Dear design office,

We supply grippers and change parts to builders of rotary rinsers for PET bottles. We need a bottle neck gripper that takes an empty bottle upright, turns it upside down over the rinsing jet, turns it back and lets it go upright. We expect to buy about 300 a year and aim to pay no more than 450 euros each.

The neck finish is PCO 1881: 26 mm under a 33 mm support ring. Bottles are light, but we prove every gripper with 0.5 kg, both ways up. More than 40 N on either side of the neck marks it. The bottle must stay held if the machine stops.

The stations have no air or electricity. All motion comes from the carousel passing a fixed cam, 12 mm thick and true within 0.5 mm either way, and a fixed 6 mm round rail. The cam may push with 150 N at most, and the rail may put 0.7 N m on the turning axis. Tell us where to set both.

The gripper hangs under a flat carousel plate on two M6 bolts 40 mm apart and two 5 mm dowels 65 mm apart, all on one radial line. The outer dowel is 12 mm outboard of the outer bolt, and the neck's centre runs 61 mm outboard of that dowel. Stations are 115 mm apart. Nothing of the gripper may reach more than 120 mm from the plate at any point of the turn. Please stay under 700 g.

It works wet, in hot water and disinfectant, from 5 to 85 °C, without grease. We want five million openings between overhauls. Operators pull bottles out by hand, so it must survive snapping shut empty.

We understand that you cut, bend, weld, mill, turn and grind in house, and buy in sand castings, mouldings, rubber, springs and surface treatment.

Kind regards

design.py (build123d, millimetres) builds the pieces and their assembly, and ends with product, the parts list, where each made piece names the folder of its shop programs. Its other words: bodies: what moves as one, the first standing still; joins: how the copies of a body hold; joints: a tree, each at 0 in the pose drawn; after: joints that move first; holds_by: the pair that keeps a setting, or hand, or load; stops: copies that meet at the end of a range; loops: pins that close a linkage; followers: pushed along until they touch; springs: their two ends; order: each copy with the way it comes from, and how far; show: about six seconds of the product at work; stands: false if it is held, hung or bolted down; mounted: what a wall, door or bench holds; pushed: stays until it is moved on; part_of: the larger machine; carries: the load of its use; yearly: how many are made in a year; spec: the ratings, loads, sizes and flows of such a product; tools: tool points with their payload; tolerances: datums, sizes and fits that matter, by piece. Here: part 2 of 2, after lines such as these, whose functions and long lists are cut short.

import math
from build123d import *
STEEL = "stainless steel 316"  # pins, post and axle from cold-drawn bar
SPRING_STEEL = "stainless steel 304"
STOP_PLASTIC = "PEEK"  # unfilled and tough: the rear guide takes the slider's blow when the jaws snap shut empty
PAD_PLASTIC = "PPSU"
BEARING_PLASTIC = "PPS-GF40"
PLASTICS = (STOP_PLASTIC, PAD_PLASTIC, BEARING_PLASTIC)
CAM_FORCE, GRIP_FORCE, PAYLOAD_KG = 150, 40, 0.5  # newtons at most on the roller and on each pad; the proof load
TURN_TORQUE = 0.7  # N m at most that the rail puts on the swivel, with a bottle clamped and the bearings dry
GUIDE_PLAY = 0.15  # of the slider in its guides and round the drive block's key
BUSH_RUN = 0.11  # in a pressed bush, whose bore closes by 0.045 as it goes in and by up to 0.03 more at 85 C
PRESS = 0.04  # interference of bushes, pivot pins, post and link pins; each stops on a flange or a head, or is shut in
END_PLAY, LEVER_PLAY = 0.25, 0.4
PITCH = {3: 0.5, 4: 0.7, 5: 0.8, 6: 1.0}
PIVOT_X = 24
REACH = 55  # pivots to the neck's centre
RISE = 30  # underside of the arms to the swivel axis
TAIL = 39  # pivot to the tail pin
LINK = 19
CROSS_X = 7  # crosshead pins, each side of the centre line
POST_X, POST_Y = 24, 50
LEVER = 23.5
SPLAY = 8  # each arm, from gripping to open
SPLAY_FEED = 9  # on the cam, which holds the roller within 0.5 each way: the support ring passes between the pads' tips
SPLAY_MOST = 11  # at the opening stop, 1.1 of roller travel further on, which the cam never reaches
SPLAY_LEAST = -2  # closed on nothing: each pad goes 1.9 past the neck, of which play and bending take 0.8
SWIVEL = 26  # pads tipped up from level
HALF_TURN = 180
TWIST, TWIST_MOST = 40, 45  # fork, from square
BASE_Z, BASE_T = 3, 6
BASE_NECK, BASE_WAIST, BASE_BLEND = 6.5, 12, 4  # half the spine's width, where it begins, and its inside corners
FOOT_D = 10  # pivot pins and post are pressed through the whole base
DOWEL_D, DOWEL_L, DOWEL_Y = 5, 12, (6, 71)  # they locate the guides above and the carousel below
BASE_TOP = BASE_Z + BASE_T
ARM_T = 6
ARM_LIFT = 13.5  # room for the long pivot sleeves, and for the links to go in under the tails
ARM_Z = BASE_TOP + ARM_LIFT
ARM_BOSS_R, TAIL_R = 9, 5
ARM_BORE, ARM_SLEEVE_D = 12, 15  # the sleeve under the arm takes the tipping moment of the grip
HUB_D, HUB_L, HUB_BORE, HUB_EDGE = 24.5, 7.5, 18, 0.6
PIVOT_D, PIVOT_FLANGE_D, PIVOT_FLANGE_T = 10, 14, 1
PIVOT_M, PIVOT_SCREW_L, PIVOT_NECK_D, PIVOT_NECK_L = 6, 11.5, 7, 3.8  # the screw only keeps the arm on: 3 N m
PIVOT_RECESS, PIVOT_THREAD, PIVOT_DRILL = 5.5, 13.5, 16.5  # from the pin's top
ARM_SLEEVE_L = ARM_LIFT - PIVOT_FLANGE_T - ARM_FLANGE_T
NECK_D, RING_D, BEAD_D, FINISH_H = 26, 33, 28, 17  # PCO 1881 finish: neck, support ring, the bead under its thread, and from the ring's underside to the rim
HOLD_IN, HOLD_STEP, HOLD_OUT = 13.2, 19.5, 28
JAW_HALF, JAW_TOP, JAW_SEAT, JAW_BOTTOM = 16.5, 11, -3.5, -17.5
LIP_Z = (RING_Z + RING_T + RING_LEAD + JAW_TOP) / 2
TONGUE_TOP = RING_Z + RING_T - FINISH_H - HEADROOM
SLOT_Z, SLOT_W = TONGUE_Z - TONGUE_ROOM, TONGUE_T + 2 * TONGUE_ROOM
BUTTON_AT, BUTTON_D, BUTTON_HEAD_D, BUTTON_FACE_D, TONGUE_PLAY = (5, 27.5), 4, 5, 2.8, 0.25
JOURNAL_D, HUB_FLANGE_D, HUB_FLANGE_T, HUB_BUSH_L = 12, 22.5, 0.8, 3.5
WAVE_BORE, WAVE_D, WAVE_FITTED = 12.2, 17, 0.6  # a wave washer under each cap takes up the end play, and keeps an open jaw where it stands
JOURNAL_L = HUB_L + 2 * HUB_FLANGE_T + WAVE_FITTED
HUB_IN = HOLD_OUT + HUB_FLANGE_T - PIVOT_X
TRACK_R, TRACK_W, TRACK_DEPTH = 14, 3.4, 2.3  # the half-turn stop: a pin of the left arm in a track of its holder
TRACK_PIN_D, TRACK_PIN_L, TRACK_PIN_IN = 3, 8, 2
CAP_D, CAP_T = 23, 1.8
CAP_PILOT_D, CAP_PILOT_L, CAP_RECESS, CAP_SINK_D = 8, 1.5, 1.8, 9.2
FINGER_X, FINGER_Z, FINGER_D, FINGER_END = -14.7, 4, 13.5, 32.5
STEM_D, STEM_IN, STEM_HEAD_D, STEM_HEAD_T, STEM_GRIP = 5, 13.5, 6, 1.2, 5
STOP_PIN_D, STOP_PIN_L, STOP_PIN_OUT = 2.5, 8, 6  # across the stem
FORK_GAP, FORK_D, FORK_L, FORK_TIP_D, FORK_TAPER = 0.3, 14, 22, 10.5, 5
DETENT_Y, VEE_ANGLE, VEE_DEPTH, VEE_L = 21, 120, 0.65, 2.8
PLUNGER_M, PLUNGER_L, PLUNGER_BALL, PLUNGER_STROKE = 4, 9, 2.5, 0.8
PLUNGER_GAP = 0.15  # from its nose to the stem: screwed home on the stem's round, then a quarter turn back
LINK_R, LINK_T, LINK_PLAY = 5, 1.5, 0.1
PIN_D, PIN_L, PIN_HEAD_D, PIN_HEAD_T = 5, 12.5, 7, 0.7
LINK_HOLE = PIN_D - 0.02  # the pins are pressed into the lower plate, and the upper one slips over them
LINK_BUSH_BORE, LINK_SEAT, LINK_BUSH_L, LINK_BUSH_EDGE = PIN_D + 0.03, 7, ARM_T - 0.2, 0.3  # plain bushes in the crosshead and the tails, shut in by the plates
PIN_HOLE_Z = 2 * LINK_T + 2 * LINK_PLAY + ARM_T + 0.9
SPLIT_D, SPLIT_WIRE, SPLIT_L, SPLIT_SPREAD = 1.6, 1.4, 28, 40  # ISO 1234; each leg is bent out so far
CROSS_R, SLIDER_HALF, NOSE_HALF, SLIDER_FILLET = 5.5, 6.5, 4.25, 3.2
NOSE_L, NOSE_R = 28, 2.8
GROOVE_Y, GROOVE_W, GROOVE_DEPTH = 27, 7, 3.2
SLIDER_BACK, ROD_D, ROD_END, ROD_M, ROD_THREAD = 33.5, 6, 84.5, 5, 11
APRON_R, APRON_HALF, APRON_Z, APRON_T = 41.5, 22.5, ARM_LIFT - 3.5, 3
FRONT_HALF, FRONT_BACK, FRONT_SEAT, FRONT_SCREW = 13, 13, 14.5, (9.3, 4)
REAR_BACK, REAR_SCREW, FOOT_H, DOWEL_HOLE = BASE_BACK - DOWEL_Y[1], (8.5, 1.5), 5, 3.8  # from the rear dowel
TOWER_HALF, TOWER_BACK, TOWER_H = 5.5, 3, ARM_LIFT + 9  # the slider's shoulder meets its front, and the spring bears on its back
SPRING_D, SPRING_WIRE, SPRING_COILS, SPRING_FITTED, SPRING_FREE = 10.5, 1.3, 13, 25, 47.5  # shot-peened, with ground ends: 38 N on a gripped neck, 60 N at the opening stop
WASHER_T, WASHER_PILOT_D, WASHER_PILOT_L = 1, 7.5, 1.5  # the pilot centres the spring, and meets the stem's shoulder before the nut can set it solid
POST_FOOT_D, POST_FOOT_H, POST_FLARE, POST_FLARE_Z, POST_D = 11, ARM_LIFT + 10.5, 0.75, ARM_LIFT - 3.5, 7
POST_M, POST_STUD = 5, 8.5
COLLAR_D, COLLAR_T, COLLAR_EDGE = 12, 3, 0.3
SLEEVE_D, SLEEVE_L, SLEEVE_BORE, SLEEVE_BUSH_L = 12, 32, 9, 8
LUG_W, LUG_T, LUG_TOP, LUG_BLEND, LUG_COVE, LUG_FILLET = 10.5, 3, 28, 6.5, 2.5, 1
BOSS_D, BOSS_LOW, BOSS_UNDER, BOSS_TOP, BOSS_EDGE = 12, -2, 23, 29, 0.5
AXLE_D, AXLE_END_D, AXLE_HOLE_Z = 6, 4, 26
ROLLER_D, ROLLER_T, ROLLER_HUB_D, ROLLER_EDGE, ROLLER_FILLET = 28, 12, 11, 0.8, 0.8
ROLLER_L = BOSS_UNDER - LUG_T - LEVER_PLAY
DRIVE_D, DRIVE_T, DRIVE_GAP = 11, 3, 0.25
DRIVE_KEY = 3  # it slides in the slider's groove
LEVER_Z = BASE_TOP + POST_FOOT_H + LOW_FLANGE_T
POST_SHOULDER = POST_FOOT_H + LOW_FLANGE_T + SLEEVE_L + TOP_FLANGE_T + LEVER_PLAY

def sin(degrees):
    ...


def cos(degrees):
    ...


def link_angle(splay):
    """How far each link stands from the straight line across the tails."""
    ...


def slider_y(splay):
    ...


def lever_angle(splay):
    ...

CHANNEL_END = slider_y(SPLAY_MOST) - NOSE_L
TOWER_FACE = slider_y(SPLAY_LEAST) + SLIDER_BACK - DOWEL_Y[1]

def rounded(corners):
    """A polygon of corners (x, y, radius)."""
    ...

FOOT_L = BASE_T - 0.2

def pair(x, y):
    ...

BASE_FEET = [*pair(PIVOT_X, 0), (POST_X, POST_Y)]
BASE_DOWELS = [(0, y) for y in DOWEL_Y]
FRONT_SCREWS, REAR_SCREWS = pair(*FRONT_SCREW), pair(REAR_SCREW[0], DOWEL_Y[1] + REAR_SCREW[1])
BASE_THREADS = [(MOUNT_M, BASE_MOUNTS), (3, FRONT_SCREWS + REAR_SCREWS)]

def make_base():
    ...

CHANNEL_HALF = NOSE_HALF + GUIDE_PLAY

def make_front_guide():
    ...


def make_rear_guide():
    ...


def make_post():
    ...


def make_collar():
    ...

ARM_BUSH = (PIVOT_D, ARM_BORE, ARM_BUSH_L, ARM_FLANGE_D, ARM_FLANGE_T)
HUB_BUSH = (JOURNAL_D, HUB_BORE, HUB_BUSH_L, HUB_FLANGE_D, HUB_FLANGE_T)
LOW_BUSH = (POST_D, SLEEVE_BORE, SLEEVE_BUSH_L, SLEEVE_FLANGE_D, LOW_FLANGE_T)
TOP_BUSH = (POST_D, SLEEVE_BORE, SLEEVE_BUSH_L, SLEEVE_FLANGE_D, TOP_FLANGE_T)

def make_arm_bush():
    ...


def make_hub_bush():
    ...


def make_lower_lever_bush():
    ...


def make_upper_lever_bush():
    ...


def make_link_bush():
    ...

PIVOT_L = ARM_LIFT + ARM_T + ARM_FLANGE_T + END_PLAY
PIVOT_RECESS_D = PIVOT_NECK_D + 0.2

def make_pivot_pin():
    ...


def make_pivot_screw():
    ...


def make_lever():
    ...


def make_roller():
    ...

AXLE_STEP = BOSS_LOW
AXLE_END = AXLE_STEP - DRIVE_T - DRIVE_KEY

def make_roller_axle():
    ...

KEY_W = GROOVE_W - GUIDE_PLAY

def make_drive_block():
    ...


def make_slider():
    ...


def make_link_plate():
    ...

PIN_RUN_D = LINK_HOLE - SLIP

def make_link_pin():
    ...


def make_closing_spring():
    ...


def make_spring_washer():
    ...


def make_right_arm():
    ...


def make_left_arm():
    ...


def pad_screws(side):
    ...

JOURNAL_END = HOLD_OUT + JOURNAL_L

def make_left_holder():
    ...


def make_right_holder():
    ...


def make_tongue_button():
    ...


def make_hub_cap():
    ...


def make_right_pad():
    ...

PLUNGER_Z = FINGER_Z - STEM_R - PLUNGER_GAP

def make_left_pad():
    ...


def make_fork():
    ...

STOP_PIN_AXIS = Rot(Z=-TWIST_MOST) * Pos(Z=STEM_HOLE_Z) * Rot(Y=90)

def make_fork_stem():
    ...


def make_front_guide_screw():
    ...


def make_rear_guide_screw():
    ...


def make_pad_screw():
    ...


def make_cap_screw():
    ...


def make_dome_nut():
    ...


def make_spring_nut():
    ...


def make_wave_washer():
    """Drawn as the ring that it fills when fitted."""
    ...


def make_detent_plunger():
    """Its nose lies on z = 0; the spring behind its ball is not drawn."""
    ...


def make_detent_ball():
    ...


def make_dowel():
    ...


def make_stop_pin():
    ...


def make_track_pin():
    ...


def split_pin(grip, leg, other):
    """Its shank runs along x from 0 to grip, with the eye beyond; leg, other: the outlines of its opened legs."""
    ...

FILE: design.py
def make_link_split_pin():
    grip = LINK + PIN_D
    free = SPLIT_L - grip - 0.3
    x, y = -0.3 - free * cos(SPLIT_SPREAD), 0.65 + free * sin(SPLIT_SPREAD)
    leg = rounded([(-0.3, 0.05, 0), (-0.3, 0.65, 0), (x, y, 0), (x - 0.6 * sin(SPLIT_SPREAD), y - 0.6 * cos(SPLIT_SPREAD), 0), (-0.6, 0.05, 0)])
    return split_pin(grip, leg, leg)


def bent_leg(r, angle):
    with BuildSketch() as leg:
        with Locations((r, 0)):
            Circle(r + 0.7)
            Circle(r + 0.05, mode=Mode.SUBTRACT)
        Polygon((r, 0.25), (-r, 0.25), (r - 2 * r * cos(angle), 2 * r * sin(angle)), align=None, mode=Mode.INTERSECT)
    return leg.face()


def make_axle_split_pin():
    """One leg lies round the boss, the other along the lug."""
    return split_pin(BOSS_D, bent_leg(BOSS_D / 2, 40), bent_leg(0.75 * BOSS_D, 23))


# Where the moving groups stand


def arm_at(side):
    return Pos(side * PIVOT_X, 0, ARM_Z) * Rot(Z=side * SPLAY)


def neck_at(side):
    return arm_at(side) * Pos(-side * PIVOT_X, -REACH, RISE)


def jaw_at(side):
    return neck_at(side) * Rot(X=SWIVEL)


def hub_at(side, x):
    """On the swivel axis at x from the neck's centre, with z outward."""
    return neck_at(side) * Pos(side * x, 0, 0) * Rot(Y=side * 90)


def link_at(side):
    return Pos(side * CROSS_X, slider_y(SPLAY), ARM_Z - LINK_PLAY - LINK_T) * Rot(Z=90 - side * (90 - link_angle(SPLAY)))


SIDES = (-1, 1)
FLIP = Rot(X=180)
REARWARD = Rot(X=-90)
SLIDER_AT = Pos(0, slider_y(SPLAY), ARM_Z)
LEVER_AT = Pos(POST_X, POST_Y, LEVER_Z) * Rot(Z=-lever_angle(SPLAY))
AXLE_AT = LEVER_AT * Pos(-LEVER, 0, 0)
FINGER_AT = jaw_at(-1) * Pos(FINGER_X, FINGER_END + FORK_GAP, FINGER_Z) * REARWARD
FORK_AT = FINGER_AT * Rot(Z=-TWIST)
STOP_PIN_AT = FORK_AT * STOP_PIN_AXIS
PLUNGER_AT = jaw_at(-1) * Pos(FINGER_X, DETENT_Y, PLUNGER_Z)
BALL_AT = PLUNGER_AT * Pos(Z=PLUNGER_GAP - PLUNGER_BALL / 2)
SPRING_Y = DOWEL_Y[1] + TOWER_BACK
ROD_Z = ARM_Z + ARM_T / 2
LINK_BUSH_Z = (ARM_T - LINK_BUSH_L) / 2

if __name__ == "__main__":
    plate, pin, link_bush, link_split_pin = make_link_plate(), make_link_pin(), make_link_bush(), make_link_split_pin()
    hub_bush, arm_bush, pivot, pivot_screw, cap, wave = make_hub_bush(), make_arm_bush(), make_pivot_pin(), make_pivot_screw(), make_hub_cap(), make_wave_washer()
    front_screw, rear_screw, pad_screw, cap_screw, base_dowel = make_front_guide_screw(), make_rear_guide_screw(), make_pad_screw(), make_cap_screw(), make_dowel()
    assembly = Compound(children=[
        Pos(Z=BASE_Z) * make_base(),  # Base-1
        *[Pos(0, y, 0) * base_dowel for y in DOWEL_Y],  # Dowel
        Pos(Z=BASE_TOP) * make_front_guide(),  # Front guide-1
        Pos(0, DOWEL_Y[1], BASE_TOP) * make_rear_guide(),  # Rear guide-1
        *[Pos(x, y, BASE_TOP + FRONT_SEAT) * front_screw for x, y in FRONT_SCREWS],  # Front guide screw, thread lock
        *[Pos(x, y, BASE_TOP + FOOT_H) * rear_screw for x, y in REAR_SCREWS],  # Rear guide screw, thread lock
        Pos(POST_X, POST_Y, BASE_TOP) * make_post(),  # Post-1
        Pos(POST_X, POST_Y, BASE_TOP + POST_SHOULDER) * make_collar(),  # Collar-1
        Pos(POST_X, POST_Y, BASE_TOP + POST_SHOULDER + COLLAR_T) * Rot(Z=15) * make_dome_nut(),  # Dome nut, thread lock-1
        *[Pos(s * PIVOT_X, 0, BASE_TOP) * pivot for s in SIDES],  # Pivot pin
        *[Pos(s * PIVOT_X, 0, BASE_TOP + PIVOT_L) * pivot_screw for s in SIDES],  # Pivot screw, thread lock
        LEVER_AT * make_lever(),  # Lever-1
        LEVER_AT * make_lower_lever_bush(),  # Lower lever bush-1
        LEVER_AT * Pos(Z=SLEEVE_L) * FLIP * make_upper_lever_bush(),  # Upper lever bush-1
        AXLE_AT * make_roller_axle(),  # Roller axle-1
        AXLE_AT * Pos(0, -BOSS_D / 2, AXLE_HOLE_Z) * Rot(Z=90) * make_axle_split_pin(),  # Axle split pin-1
        Pos((AXLE_AT * Pos(Z=BOSS_LOW - DRIVE_GAP - DRIVE_T)).position) * make_drive_block(),  # Drive block-1
        AXLE_AT * Pos(Z=LUG_T + LEVER_PLAY / 2) * make_roller(),  # Roller-1
        SLIDER_AT * make_slider(),  # Slider-1
        Pos(0, SPRING_Y, ROD_Z) * REARWARD * make_closing_spring(),  # Closing spring-1
        Pos(0, SPRING_Y + SPRING_FITTED, ROD_Z) * REARWARD * make_spring_washer(),  # Spring washer-1
        Pos(0, SPRING_Y + SPRING_FITTED + WASHER_T, ROD_Z) * REARWARD * make_spring_nut(),  # Spring nut-1
        *[link_at(s) * Pos(Z=z) * plate for s in SIDES for z in (0, LINK_T + 2 * LINK_PLAY + ARM_T)],  # Link plate
        *[link_at(s) * Pos(X=x) * pin for s in SIDES for x in (0, LINK)],  # Link pin
        *[link_at(s) * Pos(-PIN_D / 2, 0, PIN_HOLE_Z) * link_split_pin for s in SIDES],  # Link split pin
        arm_at(-1) * make_left_arm(),  # Left arm-1
        arm_at(1) * make_right_arm(),  # Right arm-1
        *[arm_at(s) * place * arm_bush for s in SIDES for place in (Pos(Z=-ARM_SLEEVE_L), Pos(Z=ARM_T) * FLIP)],  # Arm bush
        *[place * Pos(Z=LINK_BUSH_Z) * link_bush for s in SIDES for place in (SLIDER_AT * Pos(X=s * CROSS_X), arm_at(s) * Pos(Y=TAIL))],  # Link bush
        *[place * hub_bush for s in SIDES for place in (hub_at(s, PIVOT_X + HUB_IN), hub_at(s, PIVOT_X + HUB_IN + HUB_L) * FLIP)],  # Hub bush
        jaw_at(-1) * make_left_holder(),  # Left jaw holder-1
        jaw_at(1) * make_right_holder(),  # Right jaw holder-1
        jaw_at(-1) * Pos(*BUTTON_AT, TONGUE_TOP) * make_tongue_button(),  # Tongue button-1
        jaw_at(-1) * make_left_pad(),  # Left jaw pad-1
        jaw_at(1) * make_right_pad(),  # Right jaw pad-1
        *[jaw_at(s) * Pos(x, y, JAW_BOTTOM) * FLIP * pad_screw for s in SIDES for x, y in pad_screws(s)],  # Pad screw, nylon patch
        *[hub_at(s, JOURNAL_END) * wave for s in SIDES],  # Wave washer
        *[hub_at(s, JOURNAL_END) * cap for s in SIDES],  # Hub cap
        *[hub_at(s, JOURNAL_END + CAP_T - (CAP_SINK_D - 8.96) / 2) * cap_screw for s in SIDES],  # Cap screw, thread lock
        FORK_AT * make_fork(),  # Fork-1
        FORK_AT * make_fork_stem(),  # Fork stem-1
        STOP_PIN_AT * Pos(Z=STOP_PIN_OUT - STOP_PIN_L) * make_stop_pin(),  # Stop pin-1
        PLUNGER_AT * make_detent_plunger(),  # Detent plunger, nylon patch-1
        BALL_AT * make_detent_ball(),  # Detent ball-1
        hub_at(-1, HOLD_OUT - TRACK_PIN_IN) * Pos(Y=TRACK_R) * make_track_pin(),  # Track pin-1
    ])


def point(place, *at):
    return [round(v, 4) for v in (place * Pos(*at)).position]


def way(place, *along):
    return [round(v, 6) for v in (place * Pos(*along)).position - place.position]


def made(folder, material=STEEL, **more):
    return {"folder": folder, "material": material, "finish": "#26292e plastic" if material in PLASTICS else "stainless steel", **more}


def bought(name, **more):
    return {"bought": name, "material": STEEL, "finish": "stainless steel", **more}


def thread(male, d, pitch, start, end):
    return {"male": male, "d": d, "pitch": pitch, "from": start, "to": end}


def copies(name, *numbers):
    return [f"{name}-{n}" for n in numbers]


def stroke(splay):
    return round(slider_y(splay) - slider_y(SPLAY), 3)


def swing(splay):
    return round(lever_angle(splay) - lever_angle(SPLAY), 2)


def jaw_steps(side, hand):
    """One arm with its bushes and its jaw, built aside."""
    n = 1 if side < 0 else 2
    outward, under = way(neck_at(side), side, 0, 0), way(jaw_at(side), 0, 0, -1)
    inward = [-v for v in outward]
    above = [-v for v in under]
    return [{"put": [f"{hand} jaw holder-1"]},
            *([{"put": ["Tongue button-1"], "from": above, "travel": 10}] if side < 0 else []),
            {"put": ["@finger" if side < 0 else "Right jaw pad-1"], "from": above, "travel": 25},
            {"put": copies("Pad screw, nylon patch", 2 * n - 1, 2 * n), "from": under, "travel": 25},
            {"group": f"{hand} arm", "steps": [{"put": [f"{hand} arm-1"]}, {"put": [f"Arm bush-{2 * n - 1}"], "from": BELOW, "travel": 12},
                                              {"put": [f"Arm bush-{2 * n}", f"Link bush-{2 * n}"], "from": ABOVE, "travel": 12},
                                              {"put": [f"Hub bush-{2 * n - 1}"], "from": inward, "travel": 10}, {"put": [f"Hub bush-{2 * n}"], "from": outward, "travel": 10},
                                              *([{"put": ["Track pin-1"], "from": inward, "travel": 10}] if side < 0 else [])]},
            {"put": [f"@{hand} arm"], "from": outward, "travel": 45},
            {"put": [f"Wave washer-{n}"], "from": outward, "travel": 5},
            {"put": [f"Hub cap-{n}"], "from": outward, "travel": 10},
            {"put": [f"Cap screw, thread lock-{n}"], "from": outward, "travel": 16}]


def link_steps(side, hand):
    """The lower plate with its two pins goes in under the tail, and up through both bushes."""
    n = 1 if side < 0 else 2
    return [{"group": f"{hand} link", "steps": [{"put": [f"Link plate-{2 * n - 1}"]}, {"put": copies("Link pin", 2 * n - 1, 2 * n), "from": BELOW, "travel": 16}]},
            {"put": [f"@{hand} link"], "path": [[0, 0, round(LINK_T - PIN_L, 2)], way(link_at(side), LINK, 0, 0), [side * 35, 0, 0]]},
            {"put": [f"Link plate-{2 * n}"], "from": ABOVE, "travel": 8},
            {"put": [f"Link split pin-{n}"], "from": way(link_at(side), 1, 0, 0), "travel": 32}]


def face(at, band):
    return {"at": list(at), "place": band}


def fit(at, size, **more):
    return {"at": list(at), "size": size, **more}


def held(datums, *features):
    return {"general": "ISO 2768-mK", "datums": [list(at) for at in datums], "features": list(features)}


def bush_held(bore, seat, length, flange_d, flange_t):
    rim = (seat + flange_d) / 4
    return held([(rim, 0, 0), (0, 0, length / 2)], fit((0, 0, length / 2), "H8", d=bore), fit((0, 0, length / 2), "js7", d=seat + PRESS), face((rim, 0, -flange_t), 0.03))


ABOVE, BELOW, BEHIND = [0, 0, 1], [0, 0, -1], [0, 1, 0]
OPEN, FEED, GRIP, SHUT = stroke(SPLAY_MOST), stroke(SPLAY_FEED), stroke(0), stroke(SPLAY_LEAST)
POST_JOURNAL = ((POST_D - BUSH_RUN) / 2, 0, POST_FOOT_H + SLEEVE_L / 2)
LEVEL, INVERTED = -SWIVEL, HALF_TURN - SWIVEL
OVERRUN = round(math.degrees((TRACK_W - TRACK_PIN_D) / 2 / TRACK_R), 1)
PLUNGER = f"ball spring plunger M{PLUNGER_M} x {PLUNGER_L}, stainless, slotted, ball {PLUNGER_BALL}, stroke {PLUNGER_STROKE}, 4 to 10 N"

product = {
    "name": "Bottle neck gripper with swivelling pads",
    "yearly": 300,
    "part_of": "rotary bottle rinser",
    "stands": False,
    "mounted": ["Base-1"],  # its two M6 bolts come with the carousel
    "pieces": {
        "Base": made("base", threads=[thread(False, size, PITCH[size], [x, y, 0], [x, y, BASE_T]) for size, places in BASE_THREADS for x, y in places]),
        "Front guide": made("front_guide", BEARING_PLASTIC),
        "Rear guide": made("rear_guide", STOP_PLASTIC),
        "Post": made("post", threads=[thread(True, POST_M, PITCH[POST_M], [0, 0, POST_SHOULDER + 1.2], [0, 0, POST_SHOULDER + POST_STUD])]),
        "Collar": made("collar"),
        "Pivot pin": made("pivot_pin", threads=[thread(False, PIVOT_M, PITCH[PIVOT_M], [0, 0, PIVOT_L - PIVOT_RECESS], [0, 0, PIVOT_L - PIVOT_THREAD])]),
        "Pivot screw, thread lock": made("pivot_screw", threads=[thread(True, PIVOT_M, PITCH[PIVOT_M], [0, 0, 0.1 - PIVOT_RECESS], [0, 0, -PIVOT_SCREW_L])]),
        "Lever": made("lever"),
        "Lower lever bush": made("lower_lever_bush", BEARING_PLASTIC),
        "Upper lever bush": made("upper_lever_bush", BEARING_PLASTIC),
        "Roller axle": made("roller_axle"),
        "Drive block": made("drive_block", BEARING_PLASTIC),
        "Roller": made("roller", BEARING_PLASTIC),
        "Slider": made("slider"),
        "Closing spring": made("closing_spring", SPRING_STEEL),
        "Spring washer": made("spring_washer"),
        "Link plate": made("link_plate"),
        "Link pin": made("link_pin"),
        "Link bush": made("link_bush", BEARING_PLASTIC),
        "Left arm": made("left_arm"),
        "Right arm": made("right_arm"),
        "Arm bush": made("arm_bush", BEARING_PLASTIC),
        "Hub bush": made("hub_bush", BEARING_PLASTIC),
        "Left jaw holder": made("left_holder"),
        "Right jaw holder": made("right_holder"),
        "Tongue button": made("tongue_button", BEARING_PLASTIC),
        "Left jaw pad": made("left_pad", PAD_PLASTIC),
        "Right jaw pad": made("right_pad", PAD_PLASTIC),
        "Hub cap": made("hub_cap"),
        "Fork": made("fork", PAD_PLASTIC),
        "Fork stem": made("fork_stem"),
        "Dowel": bought("ISO2338 5x12"),
        "Stop pin": bought("ISO2338 2.5x8"),
        "Track pin": bought("ISO2338 3x8"),
        "Detent plunger, nylon patch": bought(PLUNGER, grams=0.5, threads=[thread(True, PLUNGER_M, PITCH[PLUNGER_M], [0, 0, -PLUNGER_L], [0, 0, 0])]),
        "Detent ball": bought(PLUNGER, material="stainless steel 420", grams=0.06),
        "Front guide screw, thread lock": bought("ISO4762 M3x20"),
        "Rear guide screw, thread lock": bought("ISO4762 M3x10"),
        "Pad screw, nylon patch": bought("ISO7380 M3x20"),
        "Cap screw, thread lock": bought("ISO10642 M4x10"),
        "Wave washer": bought(f"wave spring washer {WAVE_BORE} x {WAVE_D} x 0.1, 3 waves, 1.3 high, 5 N at {WAVE_FITTED}", flexible=True, grams=0.1),
        "Dome nut, thread lock": bought("DIN1587 M5"),
        "Spring nut": bought("ISO7040 M5"),
        "Link split pin": bought(f"split pin ISO 1234 {SPLIT_D} x {SPLIT_L}", set=True),
        "Axle split pin": bought("split pin ISO 1234 1.6 x 16", set=True),
    },
    "bodies": {
        "frame": ["Base-1"],
        "lever": ["Lever-1", "Lower lever bush-1", "Upper lever bush-1", "Roller axle-1", "Axle split pin-1"],
        "drive block": ["Drive block-1"],
        "roller": ["Roller-1"],
        "slider": ["Slider-1", *copies("Link bush", 1, 3), "Spring washer-1", "Spring nut-1"],
        "left link": [*copies("Link plate", 1, 2), *copies("Link pin", 1, 2), "Link split pin-1"],
        "right link": [*copies("Link plate", 3, 4), *copies("Link pin", 3, 4), "Link split pin-2"],
        "left arm": ["Left arm-1", "Track pin-1", *copies("Arm bush", 1, 2), "Link bush-2", *copies("Hub bush", 1, 2)],
        "right arm": ["Right arm-1", *copies("Arm bush", 3, 4), "Link bush-4", *copies("Hub bush", 3, 4)],
        "left jaw": ["Left jaw holder-1", "Tongue button-1", "Left jaw pad-1", "Detent plunger, nylon patch-1", *copies("Pad screw, nylon patch", 1, 2), "Wave washer-1", "Hub cap-1", "Cap screw, thread lock-1"],
        "right jaw": ["Right jaw holder-1", "Right jaw pad-1", *copies("Pad screw, nylon patch", 3, 4), "Wave washer-2", "Hub cap-2", "Cap screw, thread lock-2"],
        "fork": ["Fork-1", "Fork stem-1", "Stop pin-1"],
        "detent ball": ["Detent ball-1"],
    },
    "joins": [
        *[[pin, "Base-1", "press"] for pin in (*copies("Dowel", 1, 2), *copies("Pivot pin", 1, 2), "Post-1")],
        *[[bush, "Slider-1", "press"] for bush in copies("Link bush", 1, 3)],
        *[[pin, f"Link plate-{n}", "press"] for n in (1, 3) for pin in copies("Link pin", n, n + 1)],
        ["Tongue button-1", "Left jaw holder-1", "press"],
        ["Lower lever bush-1", "Lever-1", "press"], ["Upper lever bush-1", "Lever-1", "press"],
        *[[bush, "Left arm-1", "press"] for bush in ("Track pin-1", *copies("Arm bush", 1, 2), "Link bush-2", *copies("Hub bush", 1, 2))],
        *[[bush, "Right arm-1", "press"] for bush in (*copies("Arm bush", 3, 4), "Link bush-4", *copies("Hub bush", 3, 4))],
        ["Fork stem-1", "Fork-1", "press"], ["Stop pin-1", "Fork stem-1", "press"],
    ],

    "joints": [
        {"name": "lever", "type": "hinge", "on": "frame", "moves": "lever", "at": point(LEVER_AT, 0, 0, SLEEVE_L / 2), "axis": BELOW, "range": [swing(SPLAY_MOST), swing(SPLAY_LEAST)],
         "holds_by": "posed"},
        {"name": "roller", "type": "hinge", "on": "lever", "moves": "roller", "at": point(AXLE_AT, 0, 0, LUG_T + ROLLER_L / 2), "axis": ABOVE},
        {"name": "slider", "type": "slide", "on": "frame", "moves": "slider", "at": [0, slider_y(SPLAY), ROD_Z], "axis": BEHIND, "range": [OPEN, SHUT]},
        {"name": "drive block", "type": "slide", "on": "slider", "moves": "drive block", "at": point(AXLE_AT, 0, 0, AXLE_END + DRIVE_KEY / 2), "axis": [1, 0, 0]},
        *[{"name": f"{hand} arm", "type": "hinge", "on": "frame", "moves": f"{hand} arm", "at": [s * PIVOT_X, 0, ARM_Z + (ARM_T - ARM_SLEEVE_L) / 2], "axis": [0, 0, -s]} for s, hand in zip(SIDES, ("left", "right"))],
        *[{"name": f"{hand} link", "type": "hinge", "on": "slider", "moves": f"{hand} link", "at": [s * CROSS_X, slider_y(SPLAY), ROD_Z], "axis": [0, 0, -s]} for s, hand in zip(SIDES, ("left", "right"))],
        {"name": "swivel", "type": "hinge", "on": "left arm", "moves": "left jaw", "at": point(hub_at(-1, HOLD_OUT + JOURNAL_L / 2), 0, 0, 0), "axis": way(neck_at(-1), 1, 0, 0),
         "range": [LEVEL - OVERRUN, INVERTED + OVERRUN], "after": {"slider": GRIP}, "holds_by": ["Wave washer-1", "Hub bush-2"]},  # in use the host's rail turns it through the fork
        {"name": "idle swivel", "type": "hinge", "on": "right arm", "moves": "right jaw", "at": point(hub_at(1, HOLD_OUT + JOURNAL_L / 2), 0, 0, 0), "axis": way(neck_at(1), 1, 0, 0)},
        {"name": "fork", "type": "hinge", "on": "left jaw", "moves": "fork", "at": point(FINGER_AT, 0, 0, -STEM_IN / 2), "axis": way(FINGER_AT, 0, 0, 1), "range": [TWIST - TWIST_MOST, TWIST + TWIST_MOST],
         "holds_by": ["Detent ball-1", "Fork stem-1"]},
        {"name": "detent ball", "type": "slide", "on": "left jaw", "moves": "detent ball", "at": point(BALL_AT, 0, 0, 0), "axis": way(BALL_AT, 0, 0, 1), "range": [-PLUNGER_GAP, PLUNGER_STROKE - PLUNGER_GAP]},
    ],
    "loops": [
        {"between": ["drive block", "lever"], "at": point(AXLE_AT, 0, 0, AXLE_STEP - DRIVE_T), "axis": ABOVE},
        *[{"between": [f"{hand} link", f"{hand} arm"], "at": point(arm_at(s), 0, TAIL, ARM_T / 2), "axis": ABOVE} for s, hand in zip(SIDES, ("left", "right"))],
    ],
    "followers": [{"joint": "idle swivel", "between": ["Right jaw holder-1", "Tongue button-1"], "pushed": True},
                  {"joint": "detent ball", "between": ["Detent ball-1", "Fork stem-1"], "toward": 1}],
    "stops": [
        {"joint": "slider", "at": OPEN, "between": ["Slider-1", "Front guide-1"]},
        {"joint": "slider", "at": SHUT, "between": ["Slider-1", "Rear guide-1"]},
        *[{"joint": "swivel", "at": end, "between": ["Left jaw holder-1", "Track pin-1"]} for end in (LEVEL - OVERRUN, INVERTED + OVERRUN)],
        {"joint": "fork", "at": TWIST - TWIST_MOST, "between": ["Stop pin-1", "Left jaw pad-1"]},
        {"joint": "fork", "at": TWIST + TWIST_MOST, "between": ["Stop pin-1", "Left jaw pad-1"]},
    ],
    "springs": [{"copy": "Closing spring-1", "from": ["frame", [0, SPRING_Y, ROD_Z]], "to": ["slider", [0, SPRING_Y + SPRING_FITTED, ROD_Z]]}],
    "order": [  # everything that moves is located by the base before the links tie it together
        {"put": ["Base-1"]},
        {"put": [*copies("Dowel", 1, 2), *copies("Pivot pin", 1, 2)], "from": ABOVE, "travel": 15},
        {"put": ["Front guide-1"], "from": ABOVE, "travel": 15},
        {"put": copies("Front guide screw, thread lock", 1, 2), "from": ABOVE, "travel": 30},
        {"group": "slider", "steps": [{"put": ["Slider-1"]}, {"put": copies("Link bush", 1, 3), "from": ABOVE, "travel": 10}, {"put": ["Rear guide-1"], "from": BEHIND, "travel": 50}]},
        {"put": ["@slider"], "from": ABOVE, "travel": 25},
        {"put": copies("Rear guide screw, thread lock", 1, 2), "from": ABOVE, "travel": 30},
        {"group": "finger", "steps": [
            {"put": ["Left jaw pad-1"]},
            {"group": "fork", "steps": [{"put": ["Fork-1"]}, {"put": ["Fork stem-1"], "from": way(FORK_AT, 0, 0, 1), "travel": 40}]},
            {"put": ["@fork"], "from": way(FORK_AT, 0, 0, 1), "travel": 18},
            {"put": ["Stop pin-1"], "from": way(STOP_PIN_AT, 0, 0, 1), "travel": 12},
            {"put": ["Detent plunger, nylon patch-1", "Detent ball-1"], "from": way(PLUNGER_AT, 0, 0, -1), "travel": 10}]},
        {"group": "left side", "steps": jaw_steps(-1, "Left")},
        {"group": "right side", "steps": jaw_steps(1, "Right")},
        {"group": "arms", "steps": [{"put": ["@left side"]}, {"put": ["@right side"], "from": way(jaw_at(1), 1, 0, 0), "travel": 30}]},  # one in each hand, with the tongue between the cheeks
        {"put": ["@arms"], "from": ABOVE, "travel": 35},
        {"put": copies("Pivot screw, thread lock", 1, 2), "from": ABOVE, "travel": 16},
        *link_steps(-1, "left"),
        *link_steps(1, "right"),
        {"put": ["Post-1"], "from": ABOVE, "travel": 35},
        {"group": "lever", "steps": [
            {"put": ["Lever-1"]},
            {"put": ["Lower lever bush-1"], "from": BELOW, "travel": 12},
            {"put": ["Upper lever bush-1"], "from": ABOVE, "travel": 12},
            {"put": ["Roller-1"], "from": way(LEVER_AT, -1, 0, 0), "travel": 25},
            {"put": ["Roller axle-1"], "from": ABOVE, "travel": 40},
            {"put": ["Axle split pin-1"], "from": way(LEVER_AT, 0, 1, 0), "travel": 20}]},
        {"put": ["Drive block-1"], "from": ABOVE, "travel": 10},
        {"put": ["@lever"], "from": ABOVE, "travel": 55},
        {"put": ["Collar-1"], "from": ABOVE, "travel": 12},
        {"put": ["Dome nut, thread lock-1"], "from": ABOVE, "travel": 12},
        {"put": ["Closing spring-1"], "from": BEHIND, "travel": 35},
        {"put": ["Spring washer-1"], "from": BEHIND, "travel": 12},
        {"put": ["Spring nut-1"], "from": BEHIND, "travel": 12},
    ],
    "show": [
        {"move": {"slider": GRIP, "roller": 180}, "seconds": 0.8},
        {"move": {"swivel": LEVEL, "fork": TWIST}, "seconds": 0.6},
        {"move": {"slider": FEED, "roller": 450}, "seconds": 0.6},
        {"move": {"slider": GRIP, "roller": 720}, "seconds": 0.6},
        {"move": {"swivel": INVERTED, "fork": TWIST + 30}, "seconds": 1.5},
        {"move": {"swivel": LEVEL, "fork": TWIST}, "seconds": 1.3},
        {"move": {"slider": FEED, "roller": 1080}, "seconds": 0.6},
    ],
    "carries": [{"on": ["Left jaw pad-1", "Right jaw pad-1"], "newtons": round(9.81 * PAYLOAD_KG), "way": along} for along in (ABOVE, BELOW)],
    "tools": [{"on": "Left jaw pad-1", "at": point(jaw_at(-1), -NECK_D / 2, 0, LIP_Z), "payload_kg": PAYLOAD_KG}],
    "tolerances": {  # every fit, and every length that sets an end play or a stop
        "Base": held([(0, BASE_WAIST, BASE_T), *[(x, y, BASE_T / 2) for x, y in BASE_DOWELS]], *[fit((x, y, BASE_T / 2), "H7", position=0.06) for x, y in BASE_FEET + BASE_DOWELS]),
        "Pivot pin": held([((PIVOT_D + PIVOT_FLANGE_D) / 4, 0, PIVOT_FLANGE_T), (PIVOT_D / 2 - BUSH_RUN / 2, 0, ARM_LIFT / 2)], fit((PIVOT_D / 2 - BUSH_RUN / 2, 0, ARM_LIFT / 2), "h7"),
                          fit((0, 0, -FOOT_L / 2), "js7", d=FOOT_D + PRESS), face(((PIVOT_RECESS_D + PIVOT_D) / 4, 0, PIVOT_L), 0.04)),
        "Post": held([((POST_D + POST_FOOT_D) / 4, 0, POST_FOOT_H), POST_JOURNAL], fit(POST_JOURNAL, "h7"), fit((0, 0, -FOOT_L / 2), "js7", d=FOOT_D + PRESS),
                     face((POST_M / 2 + 0.4, 0, POST_SHOULDER), 0.05)),
        **{f"{hand} arm": held([((ARM_BORE + ARM_SLEEVE_D) / 4, 0, -ARM_SLEEVE_L), (0, 0, 0), (0, TAIL, ARM_T / 2)], fit((0, 0, 0), "H7"), fit((0, TAIL, ARM_T / 2), "H7", position=0.05),
                               fit((s * (HUB_IN + HUB_L / 2), -REACH, RISE), "H7", position=0.1), face((0, -(ARM_BORE / 2 + ARM_BOSS_R) / 2, ARM_T), 0.05),
                               *[face((s * x, -REACH - (HUB_BORE + HUB_D) / 4, RISE), 0.05) for x in (HUB_IN, HUB_IN + HUB_L)]) for s, hand in zip(SIDES, ("Left", "Right"))},
        **{f"{hand} jaw holder": held([(s * HOLD_OUT, 0, JAW_TOP - 2), (s * (HOLD_OUT + JOURNAL_L / 2), 0, (JOURNAL_D - BUSH_RUN) / 2)],
                                      fit((s * (HOLD_OUT + JOURNAL_L / 2), 0, (JOURNAL_D - BUSH_RUN) / 2), "h7"), face((s * JOURNAL_END, 0, (CAP_PILOT_D + JOURNAL_D) / 4), 0.05),
                                      *[face((0, BUTTON_AT[1], z), 0.05) for z in levels])
           for s, hand, levels in ((-1, "Left", [TONGUE_TOP]), (1, "Right", [SLOT_Z, SLOT_Z + SLOT_W]))},
        **{name: bush_held(*sizes) for name, sizes in (("Arm bush", ARM_BUSH), ("Hub bush", HUB_BUSH), ("Lower lever bush", LOW_BUSH), ("Upper lever bush", TOP_BUSH))},
        "Link bush": held([((LINK_BUSH_BORE + LINK_SEAT) / 4, 0, 0)], fit((0, 0, ARM_T / 2), "H8", d=LINK_BUSH_BORE), fit((0, 0, ARM_T / 2), "js7", d=LINK_SEAT + PRESS)),
        "Link plate": held([(LINK / 2, 0, 0), (0, 0, LINK_T / 2)], fit((0, 0, LINK_T / 2), "H7"), fit((LINK, 0, LINK_T / 2), "H7", position=0.04)),
        "Link pin": held([((PIN_D + PIN_HEAD_D) / 4, 0, 0)], fit((0, 0, LINK_T / 2), "js7", d=LINK_HOLE + PRESS), fit((0, 0, ARM_T), "h7", d=PIN_RUN_D)),
        "Lever": held([((SLEEVE_BORE + SLEEVE_D) / 4, 0, 0), (0, 0, SLEEVE_L / 2)], fit((0, 0, SLEEVE_L / 2), "H7"), *[fit((-LEVER, 0, z), "H7", position=0.05) for z in (0, LUG_TOP)],
                      face(((SLEEVE_BORE + SLEEVE_D) / 4, 0, SLEEVE_L), 0.05), *[face((-LEVER - (AXLE_D + BOSS_D) / 4, 0, z), 0.05) for z in (LUG_T, BOSS_UNDER)]),
        "Roller": held([((AXLE_D + ROLLER_HUB_D) / 4, 0, 0), (0, 0, ROLLER_L / 2)], fit((0, 0, ROLLER_L / 2), "H8", d=AXLE_D), face(((AXLE_D + ROLLER_HUB_D) / 4, 0, ROLLER_L), 0.1)),
        "Slider": held([(0, 0, 0), *[(x, y, ARM_T / 2) for x, y in pair(CROSS_X, 0)]], *[fit((x, y, ARM_T / 2), "H7", position=0.05) for x, y in pair(CROSS_X, 0)],
                       *[face((x, y, ARM_T / 2), 0.04) for x, y in pair(NOSE_HALF, -NOSE_L / 2)], *[face((0, GROOVE_Y + s * GROOVE_W / 2, ARM_T - 1), 0.03) for s in SIDES],
                       face((0, -NOSE_L, ARM_T / 2), 0.1), face((SLIDER_HALF - 1, SLIDER_BACK, ARM_T / 2), 0.1), fit(((ROD_D - GUIDE_PLAY) / 2, (SLIDER_BACK + ROD_END) / 2, ARM_T / 2), "h8", position=0.1)),
        "Drive block": held([(0, (KEY_W + DRIVE_D) / 4, 0), (0, 0, DRIVE_T / 2)], *[face((0, s * KEY_W / 2, -DRIVE_KEY / 2), 0.03) for s in SIDES]),
        "Front guide": held([(0, FRONT_BACK - 1, 0), (0, DOWEL_Y[0], APRON_Z / 2)], *[face((x, y, ARM_LIFT + 1), 0.04) for x, y in pair(CHANNEL_HALF, DOWEL_Y[0])],
                            face((0, 0, ARM_LIFT - GUIDE_PLAY), 0.05), face((0, CHANNEL_END, ARM_LIFT + 1), 0.1)),
        "Rear guide": held([(0, REAR_BACK - 1, 0), (0, 0, FOOT_H / 2)], fit((0, 0, ARM_LIFT + ARM_T / 2), "H8", position=0.1), face((TOWER_HALF - 1, TOWER_FACE, ARM_LIFT), 0.1)),
    },
    "spec": {
        "grams": 635,
        "use": "wet", "celsius": [5, 85],
        "work": [{"drive": "lever", "by": "motor", "out": "left arm", "travel": SPLAY_FEED, "rated": CAM_FORCE * LEVER}],  # the carousel's motor, through the fixed cam and the roller
        "loads": [{"on": "Roller-1", "newtons": CAM_FORCE, "way": [0, -1, 0]}, {"joint": "swivel", "newton_metres": TURN_TORQUE},
                  *[{"on": f"{hand} jaw pad-1", "newtons": GRIP_FORCE, "way": way(jaw_at(s), s, 0, 0), "at": point(jaw_at(s), s * NECK_D / 2, 0, LIP_Z)} for s, hand in zip(SIDES, ("Left", "Right"))]],
        "mates": [["Base-1", "M6"]],
    },
}
